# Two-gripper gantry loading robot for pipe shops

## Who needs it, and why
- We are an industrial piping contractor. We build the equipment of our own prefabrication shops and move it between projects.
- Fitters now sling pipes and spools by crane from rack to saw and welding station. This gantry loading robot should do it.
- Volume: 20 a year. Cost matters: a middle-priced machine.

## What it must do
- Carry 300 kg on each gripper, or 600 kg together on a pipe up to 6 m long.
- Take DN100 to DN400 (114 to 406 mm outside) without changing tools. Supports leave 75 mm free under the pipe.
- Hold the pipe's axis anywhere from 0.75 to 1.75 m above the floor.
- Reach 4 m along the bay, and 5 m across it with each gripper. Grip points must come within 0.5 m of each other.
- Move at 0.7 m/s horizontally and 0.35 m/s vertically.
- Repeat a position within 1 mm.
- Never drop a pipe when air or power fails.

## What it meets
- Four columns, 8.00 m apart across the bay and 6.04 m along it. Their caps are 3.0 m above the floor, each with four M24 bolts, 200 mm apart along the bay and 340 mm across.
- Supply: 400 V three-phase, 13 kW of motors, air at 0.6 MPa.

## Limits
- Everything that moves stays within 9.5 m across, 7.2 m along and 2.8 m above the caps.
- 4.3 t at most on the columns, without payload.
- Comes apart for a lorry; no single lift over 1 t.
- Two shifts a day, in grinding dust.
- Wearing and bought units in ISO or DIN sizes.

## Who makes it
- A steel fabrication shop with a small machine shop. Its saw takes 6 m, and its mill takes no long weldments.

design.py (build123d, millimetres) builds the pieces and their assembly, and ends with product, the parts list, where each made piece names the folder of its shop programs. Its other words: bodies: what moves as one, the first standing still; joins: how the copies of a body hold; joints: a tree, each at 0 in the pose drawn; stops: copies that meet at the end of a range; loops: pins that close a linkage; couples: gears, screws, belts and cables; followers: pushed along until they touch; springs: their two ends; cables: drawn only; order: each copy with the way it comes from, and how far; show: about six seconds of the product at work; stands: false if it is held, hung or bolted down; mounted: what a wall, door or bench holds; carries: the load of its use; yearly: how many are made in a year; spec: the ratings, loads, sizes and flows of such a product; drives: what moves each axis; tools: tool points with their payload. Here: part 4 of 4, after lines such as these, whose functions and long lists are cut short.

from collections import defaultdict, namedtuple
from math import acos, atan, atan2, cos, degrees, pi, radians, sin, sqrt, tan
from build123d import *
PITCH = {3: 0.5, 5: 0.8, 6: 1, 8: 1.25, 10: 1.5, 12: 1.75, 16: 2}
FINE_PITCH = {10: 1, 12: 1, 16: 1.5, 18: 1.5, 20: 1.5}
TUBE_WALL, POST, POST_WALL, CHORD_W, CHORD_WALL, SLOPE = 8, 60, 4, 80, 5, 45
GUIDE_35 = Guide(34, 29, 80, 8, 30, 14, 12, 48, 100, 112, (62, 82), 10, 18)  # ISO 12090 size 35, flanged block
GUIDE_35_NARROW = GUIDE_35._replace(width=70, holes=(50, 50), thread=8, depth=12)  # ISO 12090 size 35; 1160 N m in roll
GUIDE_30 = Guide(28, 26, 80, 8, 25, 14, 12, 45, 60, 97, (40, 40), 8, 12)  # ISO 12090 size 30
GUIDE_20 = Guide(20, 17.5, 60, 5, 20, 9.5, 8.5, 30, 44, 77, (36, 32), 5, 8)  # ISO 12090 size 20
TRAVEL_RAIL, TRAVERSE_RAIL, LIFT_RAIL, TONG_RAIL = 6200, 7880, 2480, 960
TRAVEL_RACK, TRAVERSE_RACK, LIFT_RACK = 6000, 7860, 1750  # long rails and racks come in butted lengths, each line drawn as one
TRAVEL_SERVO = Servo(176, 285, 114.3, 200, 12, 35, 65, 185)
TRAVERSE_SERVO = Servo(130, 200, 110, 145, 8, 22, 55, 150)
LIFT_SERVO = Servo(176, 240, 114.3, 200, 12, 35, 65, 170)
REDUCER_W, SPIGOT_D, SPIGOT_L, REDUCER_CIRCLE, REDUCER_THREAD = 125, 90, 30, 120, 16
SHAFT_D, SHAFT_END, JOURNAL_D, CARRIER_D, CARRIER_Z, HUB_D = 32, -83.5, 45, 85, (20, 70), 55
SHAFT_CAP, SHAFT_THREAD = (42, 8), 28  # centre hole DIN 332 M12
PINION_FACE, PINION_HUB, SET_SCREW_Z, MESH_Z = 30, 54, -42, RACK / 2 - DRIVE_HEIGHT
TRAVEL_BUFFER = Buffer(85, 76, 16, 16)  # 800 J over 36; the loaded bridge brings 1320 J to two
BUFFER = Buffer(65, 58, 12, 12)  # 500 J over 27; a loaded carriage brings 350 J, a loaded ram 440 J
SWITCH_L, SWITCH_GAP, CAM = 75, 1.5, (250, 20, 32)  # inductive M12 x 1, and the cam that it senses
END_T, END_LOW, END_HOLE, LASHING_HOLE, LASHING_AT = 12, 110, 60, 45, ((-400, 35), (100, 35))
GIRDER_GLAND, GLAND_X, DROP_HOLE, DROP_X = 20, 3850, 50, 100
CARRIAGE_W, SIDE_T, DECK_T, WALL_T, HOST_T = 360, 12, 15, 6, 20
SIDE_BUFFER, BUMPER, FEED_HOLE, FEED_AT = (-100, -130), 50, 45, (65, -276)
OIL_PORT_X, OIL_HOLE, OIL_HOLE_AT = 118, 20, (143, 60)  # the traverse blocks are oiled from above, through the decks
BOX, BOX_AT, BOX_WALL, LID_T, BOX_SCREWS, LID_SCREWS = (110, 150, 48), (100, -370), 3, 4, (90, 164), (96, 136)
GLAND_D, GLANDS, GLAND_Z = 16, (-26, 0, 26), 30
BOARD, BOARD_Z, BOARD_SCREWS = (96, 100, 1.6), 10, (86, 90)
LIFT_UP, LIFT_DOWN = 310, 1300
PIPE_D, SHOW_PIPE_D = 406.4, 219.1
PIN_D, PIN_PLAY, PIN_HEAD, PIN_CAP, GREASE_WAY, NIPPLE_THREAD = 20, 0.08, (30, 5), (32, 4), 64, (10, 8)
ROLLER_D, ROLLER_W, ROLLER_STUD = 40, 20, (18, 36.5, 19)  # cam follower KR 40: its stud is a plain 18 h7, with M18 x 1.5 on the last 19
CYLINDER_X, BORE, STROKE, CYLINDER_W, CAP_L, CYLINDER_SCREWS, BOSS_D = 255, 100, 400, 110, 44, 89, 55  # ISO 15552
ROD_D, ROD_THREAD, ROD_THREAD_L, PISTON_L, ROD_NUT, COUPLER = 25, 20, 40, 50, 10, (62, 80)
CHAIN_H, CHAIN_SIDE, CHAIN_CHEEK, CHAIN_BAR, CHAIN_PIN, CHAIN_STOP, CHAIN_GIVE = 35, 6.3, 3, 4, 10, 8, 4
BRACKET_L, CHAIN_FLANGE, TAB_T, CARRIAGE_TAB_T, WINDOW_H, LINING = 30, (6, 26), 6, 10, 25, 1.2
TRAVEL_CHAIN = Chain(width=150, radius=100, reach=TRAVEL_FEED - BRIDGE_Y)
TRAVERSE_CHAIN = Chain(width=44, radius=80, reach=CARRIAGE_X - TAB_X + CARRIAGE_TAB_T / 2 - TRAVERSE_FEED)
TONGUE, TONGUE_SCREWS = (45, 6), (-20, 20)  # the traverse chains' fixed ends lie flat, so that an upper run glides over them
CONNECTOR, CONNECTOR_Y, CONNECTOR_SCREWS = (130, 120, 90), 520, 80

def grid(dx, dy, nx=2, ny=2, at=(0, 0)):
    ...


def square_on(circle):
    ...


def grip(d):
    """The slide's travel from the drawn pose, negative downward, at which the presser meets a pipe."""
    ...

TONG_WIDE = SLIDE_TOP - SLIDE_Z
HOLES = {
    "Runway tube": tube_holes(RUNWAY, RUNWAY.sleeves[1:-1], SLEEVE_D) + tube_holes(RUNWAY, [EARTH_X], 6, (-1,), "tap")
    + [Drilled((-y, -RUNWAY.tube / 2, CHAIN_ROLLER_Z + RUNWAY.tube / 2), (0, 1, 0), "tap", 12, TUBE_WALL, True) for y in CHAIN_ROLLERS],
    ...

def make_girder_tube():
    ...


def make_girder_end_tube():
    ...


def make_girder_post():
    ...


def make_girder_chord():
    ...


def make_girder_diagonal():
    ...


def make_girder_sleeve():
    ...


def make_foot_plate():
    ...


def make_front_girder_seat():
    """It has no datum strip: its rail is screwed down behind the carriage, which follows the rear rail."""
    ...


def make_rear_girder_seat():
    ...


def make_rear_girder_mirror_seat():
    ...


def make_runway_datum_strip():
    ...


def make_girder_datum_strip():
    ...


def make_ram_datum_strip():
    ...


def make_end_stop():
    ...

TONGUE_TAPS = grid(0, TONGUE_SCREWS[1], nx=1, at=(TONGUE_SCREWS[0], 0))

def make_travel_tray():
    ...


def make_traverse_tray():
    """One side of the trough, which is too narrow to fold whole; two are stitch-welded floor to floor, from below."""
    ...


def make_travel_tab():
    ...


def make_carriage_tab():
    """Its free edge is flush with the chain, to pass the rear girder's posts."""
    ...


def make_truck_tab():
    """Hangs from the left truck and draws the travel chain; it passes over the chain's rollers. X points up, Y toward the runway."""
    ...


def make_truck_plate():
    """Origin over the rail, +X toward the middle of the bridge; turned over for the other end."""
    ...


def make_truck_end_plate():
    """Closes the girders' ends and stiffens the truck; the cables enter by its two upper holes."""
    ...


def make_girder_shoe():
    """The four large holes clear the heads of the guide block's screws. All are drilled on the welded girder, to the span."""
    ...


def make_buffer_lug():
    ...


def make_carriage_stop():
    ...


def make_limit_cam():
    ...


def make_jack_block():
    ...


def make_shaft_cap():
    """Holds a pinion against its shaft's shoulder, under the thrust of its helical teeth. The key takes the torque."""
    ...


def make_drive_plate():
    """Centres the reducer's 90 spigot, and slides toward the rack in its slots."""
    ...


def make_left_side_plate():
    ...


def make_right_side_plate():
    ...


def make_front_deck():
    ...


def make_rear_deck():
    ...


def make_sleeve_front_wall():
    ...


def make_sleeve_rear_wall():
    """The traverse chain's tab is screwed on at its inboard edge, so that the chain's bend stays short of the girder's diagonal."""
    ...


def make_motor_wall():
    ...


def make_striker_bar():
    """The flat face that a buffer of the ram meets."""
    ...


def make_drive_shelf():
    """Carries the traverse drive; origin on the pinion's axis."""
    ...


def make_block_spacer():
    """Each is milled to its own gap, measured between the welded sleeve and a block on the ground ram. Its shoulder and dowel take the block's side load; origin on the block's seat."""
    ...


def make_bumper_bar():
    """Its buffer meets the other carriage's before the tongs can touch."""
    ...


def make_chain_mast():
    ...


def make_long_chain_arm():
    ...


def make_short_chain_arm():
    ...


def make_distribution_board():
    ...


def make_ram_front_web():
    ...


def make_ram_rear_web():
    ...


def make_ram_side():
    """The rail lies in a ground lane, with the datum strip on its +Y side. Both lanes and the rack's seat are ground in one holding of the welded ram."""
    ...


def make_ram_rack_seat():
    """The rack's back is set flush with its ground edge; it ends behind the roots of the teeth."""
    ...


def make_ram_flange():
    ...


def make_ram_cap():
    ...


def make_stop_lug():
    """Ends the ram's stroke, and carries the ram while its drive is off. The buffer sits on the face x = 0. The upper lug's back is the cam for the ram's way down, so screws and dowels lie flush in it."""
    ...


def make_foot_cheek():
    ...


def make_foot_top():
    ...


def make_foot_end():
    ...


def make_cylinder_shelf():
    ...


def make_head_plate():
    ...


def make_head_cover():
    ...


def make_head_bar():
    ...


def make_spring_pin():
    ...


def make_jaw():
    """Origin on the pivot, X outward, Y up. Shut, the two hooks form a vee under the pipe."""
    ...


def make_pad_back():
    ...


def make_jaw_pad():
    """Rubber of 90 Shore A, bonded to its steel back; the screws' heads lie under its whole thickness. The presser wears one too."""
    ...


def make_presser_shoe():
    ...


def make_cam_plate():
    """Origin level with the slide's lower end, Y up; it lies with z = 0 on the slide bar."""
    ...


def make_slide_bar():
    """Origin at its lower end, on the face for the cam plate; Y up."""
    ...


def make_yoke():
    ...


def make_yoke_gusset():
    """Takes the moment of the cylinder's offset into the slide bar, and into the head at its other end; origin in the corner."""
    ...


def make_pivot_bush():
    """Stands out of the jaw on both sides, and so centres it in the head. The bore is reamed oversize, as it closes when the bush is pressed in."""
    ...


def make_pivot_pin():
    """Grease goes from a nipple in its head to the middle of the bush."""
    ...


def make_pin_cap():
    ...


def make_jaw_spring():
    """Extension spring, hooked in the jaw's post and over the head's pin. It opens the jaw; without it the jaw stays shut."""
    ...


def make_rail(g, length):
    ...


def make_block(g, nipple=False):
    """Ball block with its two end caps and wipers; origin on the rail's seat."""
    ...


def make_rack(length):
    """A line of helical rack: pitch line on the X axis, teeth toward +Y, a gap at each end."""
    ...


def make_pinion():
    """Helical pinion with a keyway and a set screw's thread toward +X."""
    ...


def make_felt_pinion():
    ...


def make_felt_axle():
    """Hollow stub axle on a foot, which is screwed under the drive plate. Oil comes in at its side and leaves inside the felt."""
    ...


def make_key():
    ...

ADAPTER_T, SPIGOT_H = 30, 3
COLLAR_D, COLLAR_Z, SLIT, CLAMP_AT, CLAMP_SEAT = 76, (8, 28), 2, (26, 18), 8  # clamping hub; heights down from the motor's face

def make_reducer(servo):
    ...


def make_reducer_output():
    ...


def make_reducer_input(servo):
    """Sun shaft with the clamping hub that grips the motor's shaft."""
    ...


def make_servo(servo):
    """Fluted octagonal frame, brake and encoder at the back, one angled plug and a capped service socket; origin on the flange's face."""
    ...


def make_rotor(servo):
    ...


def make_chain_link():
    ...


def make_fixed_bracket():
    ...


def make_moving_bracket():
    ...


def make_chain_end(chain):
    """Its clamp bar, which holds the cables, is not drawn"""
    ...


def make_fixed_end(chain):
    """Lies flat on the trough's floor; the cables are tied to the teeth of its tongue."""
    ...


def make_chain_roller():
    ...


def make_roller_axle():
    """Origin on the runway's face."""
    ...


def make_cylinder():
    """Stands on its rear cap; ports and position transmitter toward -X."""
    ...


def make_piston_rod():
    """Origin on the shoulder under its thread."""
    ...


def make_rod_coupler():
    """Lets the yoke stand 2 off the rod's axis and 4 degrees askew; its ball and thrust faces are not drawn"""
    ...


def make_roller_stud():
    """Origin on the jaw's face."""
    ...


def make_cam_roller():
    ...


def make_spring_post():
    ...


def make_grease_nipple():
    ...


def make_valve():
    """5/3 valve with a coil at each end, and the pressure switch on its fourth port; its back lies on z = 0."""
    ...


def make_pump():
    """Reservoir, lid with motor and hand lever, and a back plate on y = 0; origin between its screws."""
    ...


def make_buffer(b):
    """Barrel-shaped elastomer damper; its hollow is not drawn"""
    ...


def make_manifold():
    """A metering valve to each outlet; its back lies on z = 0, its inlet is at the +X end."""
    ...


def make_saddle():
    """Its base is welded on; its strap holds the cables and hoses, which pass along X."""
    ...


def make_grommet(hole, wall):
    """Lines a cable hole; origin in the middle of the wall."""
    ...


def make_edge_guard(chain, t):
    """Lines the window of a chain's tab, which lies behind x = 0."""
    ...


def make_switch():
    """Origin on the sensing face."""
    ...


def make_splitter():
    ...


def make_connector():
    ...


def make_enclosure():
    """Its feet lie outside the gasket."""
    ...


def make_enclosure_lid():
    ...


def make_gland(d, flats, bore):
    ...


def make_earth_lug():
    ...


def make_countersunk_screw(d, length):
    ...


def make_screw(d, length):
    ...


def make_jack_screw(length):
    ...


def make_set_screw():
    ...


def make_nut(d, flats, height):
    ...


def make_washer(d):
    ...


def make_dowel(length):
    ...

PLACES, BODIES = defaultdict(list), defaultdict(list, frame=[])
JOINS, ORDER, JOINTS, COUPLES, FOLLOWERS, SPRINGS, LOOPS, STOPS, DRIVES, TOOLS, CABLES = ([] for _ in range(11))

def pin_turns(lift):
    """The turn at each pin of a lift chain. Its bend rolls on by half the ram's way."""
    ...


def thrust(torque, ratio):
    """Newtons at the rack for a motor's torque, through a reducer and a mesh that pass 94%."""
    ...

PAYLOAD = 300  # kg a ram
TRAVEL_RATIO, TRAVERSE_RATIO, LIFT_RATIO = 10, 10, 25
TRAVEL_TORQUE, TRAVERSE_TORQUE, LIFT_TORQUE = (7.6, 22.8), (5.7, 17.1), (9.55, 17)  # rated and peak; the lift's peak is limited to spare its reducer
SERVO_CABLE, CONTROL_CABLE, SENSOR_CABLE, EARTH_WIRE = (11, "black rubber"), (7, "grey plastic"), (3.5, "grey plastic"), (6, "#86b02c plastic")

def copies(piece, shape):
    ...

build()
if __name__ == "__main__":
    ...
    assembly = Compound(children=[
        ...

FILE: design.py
        *copies("Runway datum strip", make_runway_datum_strip()),  # Runway datum strip
        *copies("Foot plate", make_foot_plate()),  # Foot plate
        *copies("End stop", make_end_stop()),  # End stop
        *copies("Travel tray", make_travel_tray()),  # Travel tray
        *copies("Travel tab", make_travel_tab()),  # Travel tab
        *copies("Truck plate", make_truck_plate()),  # Truck plate
        *copies("Truck end plate", make_truck_end_plate()),  # Truck end plate
        *copies("Jack block", make_jack_block()),  # Jack block
        *copies("Truck tab", make_truck_tab()),  # Truck tab
        *copies("Buffer lug", make_buffer_lug()),  # Buffer lug
        *copies("Girder tube", make_girder_tube()),  # Girder tube
        *copies("Girder end tube", make_girder_end_tube()),  # Girder end tube
        *copies("Girder sleeve", make_girder_sleeve()),  # Girder sleeve
        *copies("Girder post", make_girder_post()),  # Girder post
        *copies("Girder chord", make_girder_chord()),  # Girder chord
        *copies("Girder diagonal", make_girder_diagonal()),  # Girder diagonal
        *copies("Front girder seat", make_front_girder_seat()),  # Front girder seat
        *copies("Girder shoe", make_girder_shoe()),  # Girder shoe
        *copies("Carriage stop", make_carriage_stop()),  # Carriage stop
        *copies("Limit cam", make_limit_cam()),  # Limit cam
        *copies("Rear girder seat", make_rear_girder_seat()),  # Rear girder seat
        *copies("Rear girder mirror seat", make_rear_girder_mirror_seat()),  # Rear girder mirror seat
        *copies("Girder datum strip", make_girder_datum_strip()),  # Girder datum strip
        *copies("Traverse tray", make_traverse_tray()),  # Traverse tray
        *copies("Drive plate", make_drive_plate()),  # Drive plate
        *copies("Shaft cap", make_shaft_cap()),  # Shaft cap
        *copies("Left side plate", make_left_side_plate()),  # Left side plate
        *copies("Front deck", make_front_deck()),  # Front deck
        *copies("Rear deck", make_rear_deck()),  # Rear deck
        *copies("Sleeve front wall", make_sleeve_front_wall()),  # Sleeve front wall
        *copies("Sleeve rear wall", make_sleeve_rear_wall()),  # Sleeve rear wall
        *copies("Motor wall", make_motor_wall()),  # Motor wall
        *copies("Striker bar", make_striker_bar()),  # Striker bar
        *copies("Right side plate", make_right_side_plate()),  # Right side plate
        *copies("Bumper bar", make_bumper_bar()),  # Bumper bar
        *copies("Drive shelf", make_drive_shelf()),  # Drive shelf
        *copies("Block spacer", make_block_spacer()),  # Block spacer
        *copies("Carriage tab", make_carriage_tab()),  # Carriage tab
        *copies("Ram front web", make_ram_front_web()),  # Ram front web
        *copies("Ram side", make_ram_side()),  # Ram side
        *copies("Ram datum strip", make_ram_datum_strip()),  # Ram datum strip
        *copies("Ram rear web", make_ram_rear_web()),  # Ram rear web
        *copies("Ram flange", make_ram_flange()),  # Ram flange
        *copies("Ram cap", make_ram_cap()),  # Ram cap
        *copies("Ram rack seat", make_ram_rack_seat()),  # Ram rack seat
        *copies("Stop lug", make_stop_lug()),  # Stop lug
        *copies("Chain mast", make_chain_mast()),  # Chain mast
        *copies("Long chain arm", make_long_chain_arm()),  # Long chain arm
        *copies("Jaw", make_jaw()),  # Jaw
        *copies("Pivot bush", make_pivot_bush()),  # Pivot bush
        *copies("Jaw pad", make_jaw_pad()),  # Jaw pad
        *copies("Pad back", make_pad_back()),  # Pad back
        *copies("Jaw spring", make_jaw_spring()),  # Jaw spring
        *copies("Cam plate", make_cam_plate()),  # Cam plate
        *copies("Presser shoe", make_presser_shoe()),  # Presser shoe
        *copies("Slide bar", make_slide_bar()),  # Slide bar
        *copies("Yoke", make_yoke()),  # Yoke
        *copies("Yoke gusset", make_yoke_gusset()),  # Yoke gusset
        *copies("Foot top", make_foot_top()),  # Foot top
        *copies("Foot end", make_foot_end()),  # Foot end
        *copies("Foot cheek", make_foot_cheek()),  # Foot cheek
        *copies("Cylinder shelf", make_cylinder_shelf()),  # Cylinder shelf
        *copies("Head plate", make_head_plate()),  # Head plate
        *copies("Head bar", make_head_bar()),  # Head bar
        *copies("Spring pin", make_spring_pin()),  # Spring pin
        *copies("Head cover", make_head_cover()),  # Head cover
        *copies("Pivot pin", make_pivot_pin()),  # Pivot pin
        *copies("Pin cap", make_pin_cap()),  # Pin cap
        *copies("Distribution board", make_distribution_board()),  # Distribution board
        *copies("Short chain arm", make_short_chain_arm()),  # Short chain arm
        *copies("Earth lug", make_earth_lug()),  # Earth lug
        *copies("Supply connector", make_connector()),  # Supply connector
        *copies("Travel rail", make_rail(GUIDE_35, TRAVEL_RAIL)),  # Travel rail
        *copies("Travel rack", make_rack(TRAVEL_RACK)),  # Travel rack
        *copies("Travel block", make_block(GUIDE_35)),  # Travel block
        *copies("Travel buffer", make_buffer(TRAVEL_BUFFER)),  # Travel buffer
        *copies("Roller axle", make_roller_axle()),  # Roller axle
        *copies("Chain roller", make_chain_roller()),  # Chain roller
        *copies("Cable saddle", make_saddle()),  # Cable saddle
        *copies("Buffer", make_buffer(BUFFER)),  # Buffer
        *copies("End grommet", make_grommet(END_HOLE, END_T)),  # End grommet
        *copies("Girder gland", make_gland(GIRDER_GLAND, 24, SERVO_CABLE[0])),  # Girder gland
        *copies("Traverse rail", make_rail(GUIDE_35, TRAVERSE_RAIL)),  # Traverse rail
        *copies("Traverse block", make_block(GUIDE_35_NARROW)),  # Traverse block
        *copies("Carriage block", make_block(GUIDE_30)),  # Carriage block
        *copies("Lubrication pump", make_pump()),  # Lubrication pump
        *copies("Drop grommet", make_grommet(DROP_HOLE, TUBE_WALL)),  # Drop grommet
        *copies("Traverse rack", make_rack(TRAVERSE_RACK)),  # Traverse rack
        *copies("Limit switch", make_switch()),  # Limit switch
        *copies("Approach switch", make_switch()),  # Approach switch
        *copies("Travel reducer", make_reducer(TRAVEL_SERVO)),  # Travel reducer
        *copies("Travel reducer output", make_reducer_output()),  # Travel reducer output
        *copies("Travel reducer input", make_reducer_input(TRAVEL_SERVO)),  # Travel reducer input
        *copies("Key", make_key()),  # Key
        *copies("Pinion", make_pinion()),  # Pinion
        *copies("Felt pinion", make_felt_pinion()),  # Felt pinion
        *copies("Felt axle", make_felt_axle()),  # Felt axle
        *copies("Travel servo", make_servo(TRAVEL_SERVO)),  # Travel servo
        *copies("Travel rotor", make_rotor(TRAVEL_SERVO)),  # Travel rotor
        *copies("Travel edge guard", make_edge_guard(TRAVEL_CHAIN, TAB_T)),  # Travel edge guard
        *copies("Travel chain end", make_chain_end(TRAVEL_CHAIN)),  # Travel chain end
        *copies("Splitter", make_splitter()),  # Splitter
        *copies("Sleeve grommet", make_grommet(FEED_HOLE, SIDE_T)),  # Sleeve grommet
        *copies("Oil grommet", make_grommet(OIL_HOLE, HOST_T)),  # Oil grommet
        *copies("Oil manifold", make_manifold()),  # Oil manifold
        *copies("Traverse reducer", make_reducer(TRAVERSE_SERVO)),  # Traverse reducer
        *copies("Traverse reducer output", make_reducer_output()),  # Traverse reducer output
        *copies("Traverse reducer input", make_reducer_input(TRAVERSE_SERVO)),  # Traverse reducer input
        *copies("Traverse servo", make_servo(TRAVERSE_SERVO)),  # Traverse servo
        *copies("Traverse rotor", make_rotor(TRAVERSE_SERVO)),  # Traverse rotor
        *copies("Traverse chain end", make_chain_end(TRAVERSE_CHAIN)),  # Traverse chain end
        *copies("Traverse fixed end", make_fixed_end(TRAVERSE_CHAIN)),  # Traverse fixed end
        *copies("Carriage edge guard", make_edge_guard(TRAVERSE_CHAIN, CARRIAGE_TAB_T)),  # Carriage edge guard
        *copies("Lift rail", make_rail(GUIDE_30, LIFT_RAIL)),  # Lift rail
        *copies("Lift rack", make_rack(LIFT_RACK)),  # Lift rack
        *copies("Lift reducer", make_reducer(LIFT_SERVO)),  # Lift reducer
        *copies("Lift reducer output", make_reducer_output()),  # Lift reducer output
        *copies("Lift reducer input", make_reducer_input(LIFT_SERVO)),  # Lift reducer input
        *copies("Lift servo", make_servo(LIFT_SERVO)),  # Lift servo
        *copies("Lift rotor", make_rotor(LIFT_SERVO)),  # Lift rotor
        *copies("Fixed bracket", make_fixed_bracket()),  # Fixed bracket
        *copies("Chain link", make_chain_link()),  # Chain link
        *copies("Moving bracket", make_moving_bracket()),  # Moving bracket
        *copies("Tong rail", make_rail(GUIDE_20, TONG_RAIL)),  # Tong rail
        *copies("Tong block", make_block(GUIDE_20, nipple=True)),  # Tong block
        *copies("Valve", make_valve()),  # Valve
        *copies("Cylinder", make_cylinder()),  # Cylinder
        *copies("Piston rod", make_piston_rod()),  # Piston rod
        *copies("Rod coupler", make_rod_coupler()),  # Rod coupler
        *copies("Roller stud", make_roller_stud()),  # Roller stud
        *copies("Cam roller", make_cam_roller()),  # Cam roller
        *copies("Spring post", make_spring_post()),  # Spring post
        *copies("Grease nipple", make_grease_nipple()),  # Grease nipple
        *copies("Enclosure", make_enclosure()),  # Enclosure
        *copies("Enclosure lid", make_enclosure_lid()),  # Enclosure lid
        *copies("Countersunk screw M6x12", make_countersunk_screw(6, 12)),  # Countersunk screw M6x12
        *copies("Countersunk screw M10x35", make_countersunk_screw(10, 35)),  # Countersunk screw M10x35
        *copies("Countersunk screw M12x25", make_countersunk_screw(12, 25)),  # Countersunk screw M12x25
        *copies("Dowel 10x35", make_dowel(35)),  # Dowel 10x35
        *copies("Dowel 10x40", make_dowel(40)),  # Dowel 10x40
        *copies("Gland", make_gland(GLAND_D, 19, 8)),  # Gland
        *copies("Jack screw M12x60", make_jack_screw(60)),  # Jack screw M12x60
        *copies("Jack screw M12x90", make_jack_screw(90)),  # Jack screw M12x90
        *copies("Jack screw M12x200", make_jack_screw(200)),  # Jack screw M12x200
        *copies("Nut M12", make_nut(12, 18, 10.8)),  # Nut M12
        *copies("Nut M12x1", make_nut(12, 18, 6)),  # Nut M12x1
        *copies("Nut M20x1.5", make_nut(20, 30, 10)),  # Nut M20x1.5
        *copies("Screw M3x8", make_screw(3, 8)),  # Screw M3x8
        *copies("Screw M5x8", make_screw(5, 8)),  # Screw M5x8
        *copies("Screw M5x12", make_screw(5, 12)),  # Screw M5x12
        *copies("Screw M5x20", make_screw(5, 20)),  # Screw M5x20
        *copies("Screw M5x30", make_screw(5, 30)),  # Screw M5x30
        *copies("Screw M5x45", make_screw(5, 45)),  # Screw M5x45
        *copies("Screw M6x10", make_screw(6, 10)),  # Screw M6x10
        *copies("Screw M6x12", make_screw(6, 12)),  # Screw M6x12
        *copies("Screw M6x16", make_screw(6, 16)),  # Screw M6x16
        *copies("Screw M6x20", make_screw(6, 20)),  # Screw M6x20
        *copies("Screw M6x25", make_screw(6, 25)),  # Screw M6x25
        *copies("Screw M8x12", make_screw(8, 12)),  # Screw M8x12
        *copies("Screw M8x20", make_screw(8, 20)),  # Screw M8x20
        *copies("Screw M8x25", make_screw(8, 25)),  # Screw M8x25
        *copies("Screw M8x30", make_screw(8, 30)),  # Screw M8x30
        *copies("Screw M8x35", make_screw(8, 35)),  # Screw M8x35
        *copies("Screw M8x55", make_screw(8, 55)),  # Screw M8x55
        *copies("Screw M10x25", make_screw(10, 25)),  # Screw M10x25
        *copies("Screw M10x30", make_screw(10, 30)),  # Screw M10x30
        *copies("Screw M10x35", make_screw(10, 35)),  # Screw M10x35
        *copies("Screw M12x35", make_screw(12, 35)),  # Screw M12x35
        *copies("Screw M12x40", make_screw(12, 40)),  # Screw M12x40
        *copies("Set screw M8x8", make_set_screw()),  # Set screw M8x8
        *copies("Washer M6", make_washer(6)),  # Washer M6
        *copies("Washer M10", make_washer(10)),  # Washer M10
    ])

GREY, RED, BLACK = "#c9cdcf paint", "#c4120f paint", "#242424 paint"
S235, S355 = "mild steel S235", "structural steel S355"


def made(material, finish, *names, **more):
    fine = {name: [thread(h.d, h.at, Vector(h.at) + Vector(h.way) * h.depth, pitch=FINE_PITCH[h.d]) for h in HOLES.get(name, []) if h.kind == "fine"] for name in names}
    return {name: {"folder": name.lower().replace(" ", "_"), "material": material, "finish": finish} | more | ({"threads": fine[name]} if fine[name] else {}) for name in names}


def bought(name, finish, grams, material="steel", threads=()):
    return {"bought": name, "finish": finish, "material": material, "grams": grams} | ({"threads": list(threads)} if threads else {})


def thread(d, start, end, male=False, pitch=None):
    return {"male": male, "d": d, "pitch": pitch or PITCH[d], "from": list(start), "to": list(end)}


def taps(points, d, z0, z1, male=False, pitch=None):
    return [thread(d, (x, y, z0), (x, y, z1), male, pitch) for x, y in points]


def block(size, g, grams):
    return bought(f"linear ball guide, size {size}", "#4a4d50 paint", grams, threads=taps(grid(*g.holes), g.thread, g.height, g.height - g.depth))


def drive_pieces(kind, servo, motor, gear, motor_grams, gear_grams):
    threads = taps(square_on(REDUCER_CIRCLE), 8, 0, REDUCER_THREAD) + taps(square_on(servo.circle), servo.screw, servo.reducer_l, servo.reducer_l - ADAPTER_T + 5)
    y, z = CLAMP_AT[0], servo.reducer_l - CLAMP_AT[1]
    return {f"{kind} servo": bought(motor, BLACK, motor_grams[0]), f"{kind} rotor": bought(motor, "steel", motor_grams[1]),
            f"{kind} reducer": bought(gear, BLACK, gear_grams, threads=threads), f"{kind} reducer output": bought(gear, "steel", 2800, threads=taps([(0, 0)], 12, SHAFT_END, SHAFT_END + SHAFT_THREAD)),
            f"{kind} reducer input": bought(gear, "steel", 1100, threads=[thread(6, (-SLIT / 2, y, z), (-COLLAR_D / 3, y, z))])}


def show(*moves):
    steps, pose = [], defaultdict(float)
    for seconds, target in moves:
        start, lifts = pose.copy(), [axis for axis in target if axis.startswith("lift")]
        count = SHOW_STEPS if lifts else 1
        for k in range(1, count + 1):
            pose |= (move := {axis: round(start[axis] + (target[axis] - start[axis]) * (1 - cos(pi * k / count)) / 2) for axis in target})
            for axis in lifts:
                pins = [(f"{axis} chain {pin}", round(now - rest, 1)) for pin, (now, rest) in enumerate(zip(pin_turns(pose[axis]), pin_turns(0)), 1)]
                move |= pins[1: len(pins) // 2] + pins[len(pins) // 2 + 1: -1]
            steps.append({"move": move, "seconds": round(seconds / count, 3), "steady": count > 1})
    return steps


RACK_SET, CYLINDER = "helical rack and pinion, module 3, 20 teeth, hardened and ground", "air cylinder ISO 15552 100 x 400 with a 24 V position transmitter"
GREASER, FOLLOWER = "felt greasing pinion, module 3, 12 teeth, on its hollow stub axle", "cam follower KR 40, sealed needle bearing, stud M18 x 1.5"
SUPPORT_ROLLER = "support roller 50 x 152 for energy chains, on its M12 axle"
PIECES = {
    **made(S355, GREY, "Runway tube", "Runway end tube", "Girder tube", "Girder end tube", "Ram front web", "Ram rear web", "Ram side", "Ram flange", "Jaw", "Slide bar",
           "End stop", "Buffer lug", "Stop lug", "Spring pin"),
    **made(S235, GREY, "Runway post", "Runway chord", "Runway diagonal", "Runway seat", "Runway mirror seat", "Foot plate", "Travel tray", "Travel tab", "Girder post", "Girder chord",
           "Girder diagonal", "Front girder seat", "Rear girder seat", "Rear girder mirror seat", "Girder shoe", "Traverse tray", "Carriage stop", "Limit cam", "Truck plate", "Truck end plate",
           "Truck tab", "Jack block", "Chain mast", "Long chain arm", "Short chain arm", "Ram cap", "Ram rack seat", "Foot top", "Foot end", "Foot cheek",
           "Cylinder shelf", "Head plate", "Head cover", "Head bar", "Yoke", "Yoke gusset", "Presser shoe", "Runway datum strip", "Girder datum strip", "Ram datum strip"),
    **made(S235, GREY, "Runway sleeve", "Girder sleeve", inside=BLACK),
    **made(S235, RED, "Left side plate", "Right side plate", "Front deck", "Rear deck", "Sleeve front wall", "Sleeve rear wall", "Motor wall", "Drive shelf", "Carriage tab", "Bumper bar"),
    **made(S355, RED, "Striker bar"),
    **made(S235, "zinc steel", "Drive plate", "Pad back"),
    **made(S235, "blackened steel", "Pin cap", "Shaft cap"),
    **made("wear steel 450 HB", GREY, "Cam plate"),
    **made("alloy steel 42CrMo4", "steel", "Pivot pin", threads=taps([(0, 0)], NIPPLE_THREAD[0], PIN_HEAD[1], PIN_HEAD[1] - NIPPLE_THREAD[1], pitch=1)),
    **made("phosphor bronze", "bronze", "Pivot bush"),
    **made("spring steel", "zinc steel", "Jaw spring"),
    **made("aluminium 6061-T6", "aluminium", "Block spacer"),
    **made("rubber NBR", "light grey rubber", "Jaw pad"),
    **made("FR4", "green plastic", "Distribution board"),
    "Travel rail": bought("linear ball guide, size 35", "blackened steel", 39000), "Travel block": block(35, GUIDE_35, 1560),
    "Traverse rail": bought("linear ball guide, size 35", "blackened steel", 49600), "Traverse block": block(35, GUIDE_35_NARROW, 1200),
    "Lift rail": bought("linear ball guide, size 30", "blackened steel", 11100), "Carriage block": block(30, GUIDE_30, 880),
    "Tong rail": bought("linear ball guide, size 20", "blackened steel", 2120), "Tong block": block(20, GUIDE_20, 300),
    "Travel rack": bought(RACK_SET, "blackened steel", 34800), "Traverse rack": bought(RACK_SET, "blackened steel", 45500), "Lift rack": bought(RACK_SET, "blackened steel", 10200),
    "Pinion": bought(RACK_SET, "steel", 790, threads=[thread(8, (PINION_HUB / 2, 0, SET_SCREW_Z), (SHAFT_D / 2 + 3.3, 0, SET_SCREW_Z))]),
    "Felt pinion": bought(GREASER, "#d9d2bd felt", 10, "felt"), "Felt axle": bought(GREASER, "steel", 70),
    "Key": bought("parallel key DIN 6885 10 x 8 x 45", "steel", 27),
    **drive_pieces("Travel", TRAVEL_SERVO, "servo motor 400 V 2 kW 2500 rpm with 24 V brake and absolute encoder", "planetary reducer 10:1, frame 125, for a 176 flange", (13500, 4000), 7500),
    **drive_pieces("Traverse", TRAVERSE_SERVO, "servo motor 400 V 1.5 kW 2500 rpm with 24 V brake and absolute encoder", "planetary reducer 10:1, frame 125, for a 130 flange", (7000, 2200), 6500),
    **drive_pieces("Lift", LIFT_SERVO, "servo motor 400 V 3 kW 3000 rpm with 24 V 25 N m brake and absolute encoder", "planetary reducer 25:1, frame 125, for a 176 flange", (15000, 4500), 9000),
    **{name: bought("energy chain 35 x 100, pitch 52, R100", "black plastic", 50, "PA6-GF30") for name in ("Chain link", "Fixed bracket", "Moving bracket")},
    "Travel chain end": bought("end bracket with strain relief, supplied on 2.9 m of closed energy chain 35 x 150, R100", "black plastic", 90, "PA6-GF30"),
    "Traverse chain end": bought("moving end bracket with strain relief, supplied on 3.5 m of closed gliding energy chain 35 x 44, R80", "black plastic", 35, "PA6-GF30"),

    "Traverse fixed end": bought("flat end bracket with strain relief for a gliding energy chain 35 x 44", "black plastic", 40, "PA6-GF30",
                                 [thread(5, (x, -CHAIN_H / 2, z), (x, TONGUE[1] - CHAIN_H / 2, z)) for x, z in TONGUE_TAPS]),
    "Roller axle": bought(SUPPORT_ROLLER, "zinc steel", 180, threads=taps([(0, 0)], 12, 0, -12, True)), "Chain roller": bought(SUPPORT_ROLLER, "black plastic", 320, "PA6"),
    "Cable saddle": bought("weld-on cable saddle 20 x 12 with its strap", GREY, 25),
    "Cylinder": bought(CYLINDER, "#9fadb8 paint", 5600, "aluminium", taps(grid(CYLINDER_SCREWS, CYLINDER_SCREWS), 10, 0, 20)),
    "Piston rod": bought(CYLINDER, "chrome", 2900, threads=taps([(0, 0)], ROD_THREAD, 0, ROD_THREAD_L, True, 1.5)),
    "Rod coupler": bought("self-aligning rod coupler M20 x 1.5", "zinc steel", 1300,
                          threads=taps([(0, 0)], ROD_THREAD, 0, ROD_THREAD_L, False, 1.5) + taps([(0, 0)], ROD_THREAD, COUPLER[1], COUPLER[1] + ROD_THREAD_L, True, 1.5)),
    "Roller stud": bought(FOLLOWER, "steel", 130, threads=taps([(0, 0)], ROLLER_STUD[0], ROLLER_STUD[2] - ROLLER_STUD[1], -ROLLER_STUD[1], True, 1.5)), "Cam roller": bought(FOLLOWER, "steel", 120),
    "Spring post": bought("spring post with eye, M8", "zinc steel", 17, threads=taps([(0, 0)], 8, 0, -12, True)),
    "Grease nipple": bought("grease nipple DIN 71412 M10 x 1", "zinc steel", 7, threads=taps([(0, 0)], NIPPLE_THREAD[0], 0, -5.5, True, 1)),
    "Valve": bought("5/3 solenoid valve G1/4 24 V 3 W, exhaust centre, on a base with pilot check valves, throttles and a pressure switch", "aluminium", 700, "aluminium"),
    "Lubrication pump": bought("lubrication pump 2 l 24 V 20 W with level switch and six outlets", "#303030 plastic", 3500, "PA6"),
    "Oil manifold": bought("oil manifold with ten metering valves", "aluminium", 220, "aluminium"),
    **{name: bought(f"elastomer buffer {b.d} x {b.length}, {joules} J, with M{b.stud} stud", "black plastic", grams, threads=taps([(0, 0)], b.stud, 0, -b.stud_l, True))
       for name, b, joules, grams in (("Buffer", BUFFER, 500, 220), ("Travel buffer", TRAVEL_BUFFER, 800, 480))},
    **{name: bought(f"{kind} M12 24 V PNP, {reach} range", "nickel", 35, "brass", taps([(0, 0)], 12, 0, SWITCH_L - 10, True, 1))
       for name, kind, reach in (("Limit switch", "inductive proximity switch", "4 mm"), ("Approach switch", "photoelectric distance switch", "1 m"))},
    "Splitter": bought("four-way M12 sensor and actuator box 24 V", "#505050 plastic", 180, "PA6"),
    "Supply connector": bought("modular heavy-duty connector 400 V 16 A with signal and air inserts", GREY, 1600, "aluminium", taps(grid(CONNECTOR_SCREWS, 0, ny=1), 6, 0, 14)),
    "Enclosure": bought("die-cast enclosure 110 x 150 x 48 with feet, IP65", GREY, 380, "aluminium", taps(grid(*BOARD_SCREWS), 3, BOARD_Z, BOARD_Z - 8) + taps(grid(*LID_SCREWS), 5, BOX[2], BOX[2] - 12)
                        + [thread(GLAND_D, (x, BOX[1] / 2, GLAND_Z), (x, BOX[1] / 2 - BOX_WALL, GLAND_Z), pitch=FINE_PITCH[GLAND_D]) for x in GLANDS]),
    "Enclosure lid": bought("clear lid 110 x 150 with gasket", "clear", 80, "PC"),
    **{f"{name} grommet": bought(f"cable grommet for a {hole} hole", "black rubber", 15, "rubber") for name, hole in (("End", END_HOLE), ("Drop", DROP_HOLE), ("Sleeve", FEED_HOLE), ("Oil", OIL_HOLE))},
    **{f"{name} edge guard": bought("edge protection strip, cut to the window", "black rubber", 5, "rubber") for name in ("Travel", "Carriage")},
    "Earth lug": bought("ring terminal M6 for 10 mm2", "nickel", 5, "copper"),
    "Girder gland": bought("cable gland M20 x 1.5", "black plastic", 12, "PA6", taps([(0, 0)], GIRDER_GLAND, 0, -8, True, FINE_PITCH[GIRDER_GLAND])),
    "Gland": {"bought": "GLAND M16"},
    **{name: {"bought": "ISO10642 " + name.split()[-1]} for name in PLACES if name.startswith("Countersunk screw")},
    **{name: {"bought": "ISO4762 " + name.split()[-1]} for name in PLACES if name.startswith("Screw")},
    **{name: {"bought": "ISO4017 " + name.split()[-1]} for name in PLACES if name.startswith("Jack screw")},
    "Set screw M8x8": {"bought": "ISO4026 M8x8"}, "Washer M6": {"bought": "ISO7089 M6"}, "Washer M10": {"bought": "ISO7089 M10"},
    "Dowel 10x35": {"bought": "ISO2338 10x35"}, "Dowel 10x40": {"bought": "ISO2338 10x40"},
    "Nut M12": {"bought": "ISO4032 M12"}, "Nut M12x1": {"bought": "ISO4035 M12x1"}, "Nut M20x1.5": {"bought": "ISO4035 M20x1.5"},
}
WIDE, GRIP, SHOW_STEPS = int(TONG_WIDE), round(grip(SHOW_PIPE_D)), 12

product = {
    "name": "Twin-ram truss gantry for pipe spools",
    "yearly": 20,
    "pieces": PIECES,
    "bodies": BODIES,
    "joins": JOINS,
    "joints": JOINTS,
    "stops": STOPS,
    "loops": LOOPS,
    "couples": COUPLES,
    "followers": FOLLOWERS,
    "springs": SPRINGS,
    "drives": DRIVES,
    "tools": TOOLS,
    # Supply, all from the cabinet by the connector on the left runway: 3 x 400 V, 20 kVA; 24 V, 10 A; air at 0.6 MPa.
    # Servos: each has its own drive and breaker in the cabinet, and one hybrid cable (4 x 1 power and earth, 2 x 0.75 brake, 2 x 0.34 encoder).
    #   travel 2 x 4.5 A (peak 13.5), traverse 2 x 3.5 A (10.5), lift 2 x 6.5 A (12); brakes 24 V, 1 A each, from the drives' brake outputs.
    # Bridge control cable, 24 V 2 A, to the splitter: two travel switches (inputs), two pumps (outputs, 0.8 A each; their level switches, inputs).
    # Carriage control cables, 24 V 1 A, to the distribution boards: traverse, lift and approach switch (inputs), and by the tong cable
    #   two valve coils (outputs), the cylinder's position transmitter and the valve's pressure switch (inputs).
    # Limits: each axis's switch meets a cam before each buffer, and the approach switches trip 200 before the carriages meet; any of them stops the drives by the stop circuit.
    #   The controller's ranges end short of the cams. With a ram down, the travel drives brake at 2 m/s2 at most.
    # Grip: a lift is freed once the slide stands past the cam's easing and within 5 of the pipe's size, with 0.5 MPa or more on the rod side; at full stroke the tong is empty.
    # Earth: 10 mm2 from the connector to the left runway and the bridge; the right runway's lug takes the site's bonding wire; each carriage has its two servos' earth cores.
    # Air: one hose to each valve, which feeds both ends of the cylinder. If air or power fail, its check valves keep the clamp, and the cam keeps the jaws shut.
    # Oil: each pump feeds one truck's three blocks and felt; the rear one also feeds both carriages' manifolds. The tongs' pins and blocks have nipples, reached with the ram down.
    # The stop buttons and the fence, on two channels, brake all drives and then cut their torque; the brakes fall in, and the tongs stay shut.
    "cables": CABLES,
    "order": ORDER,
    "show": show(
        (1.6, {"traverse 1": -1300, "traverse 2": 1300, "lift 1": -1100, "lift 2": -1100, "tong 1": WIDE, "tong 2": WIDE}),
        (0.6, {"tong 1": GRIP, "tong 2": GRIP}),
        (1.2, {"lift 1": 260, "lift 2": 260}),
        (1.8, {"travel": 2800, "traverse 1": -400, "traverse 2": 2200}),
        (1.0, {"lift 1": -900, "lift 2": -900}),
        (0.5, {"tong 1": WIDE, "tong 2": WIDE}),
    ),
    "stands": False,
    "mounted": [f"Foot plate-{k}" for k in range(1, 5)],
    "carries": [{"on": [f"Jaw-{k}", f"Jaw-{k + 1}"], "newtons": 9.81 * PAYLOAD} for k in (1, 3)],
    "spec": {
        "grams": 3800000,
        "volts": 400,
        "watts": 13000,
        "work": [{"drive": f"lift {n}", "by": "motor", "out": f"lift {n}", "travel": LIFT_UP + LIFT_DOWN, "newtons": 9.81 * PAYLOAD, "rated": thrust(LIFT_TORQUE[0], LIFT_RATIO)} for n in (1, 2)],
    },
}
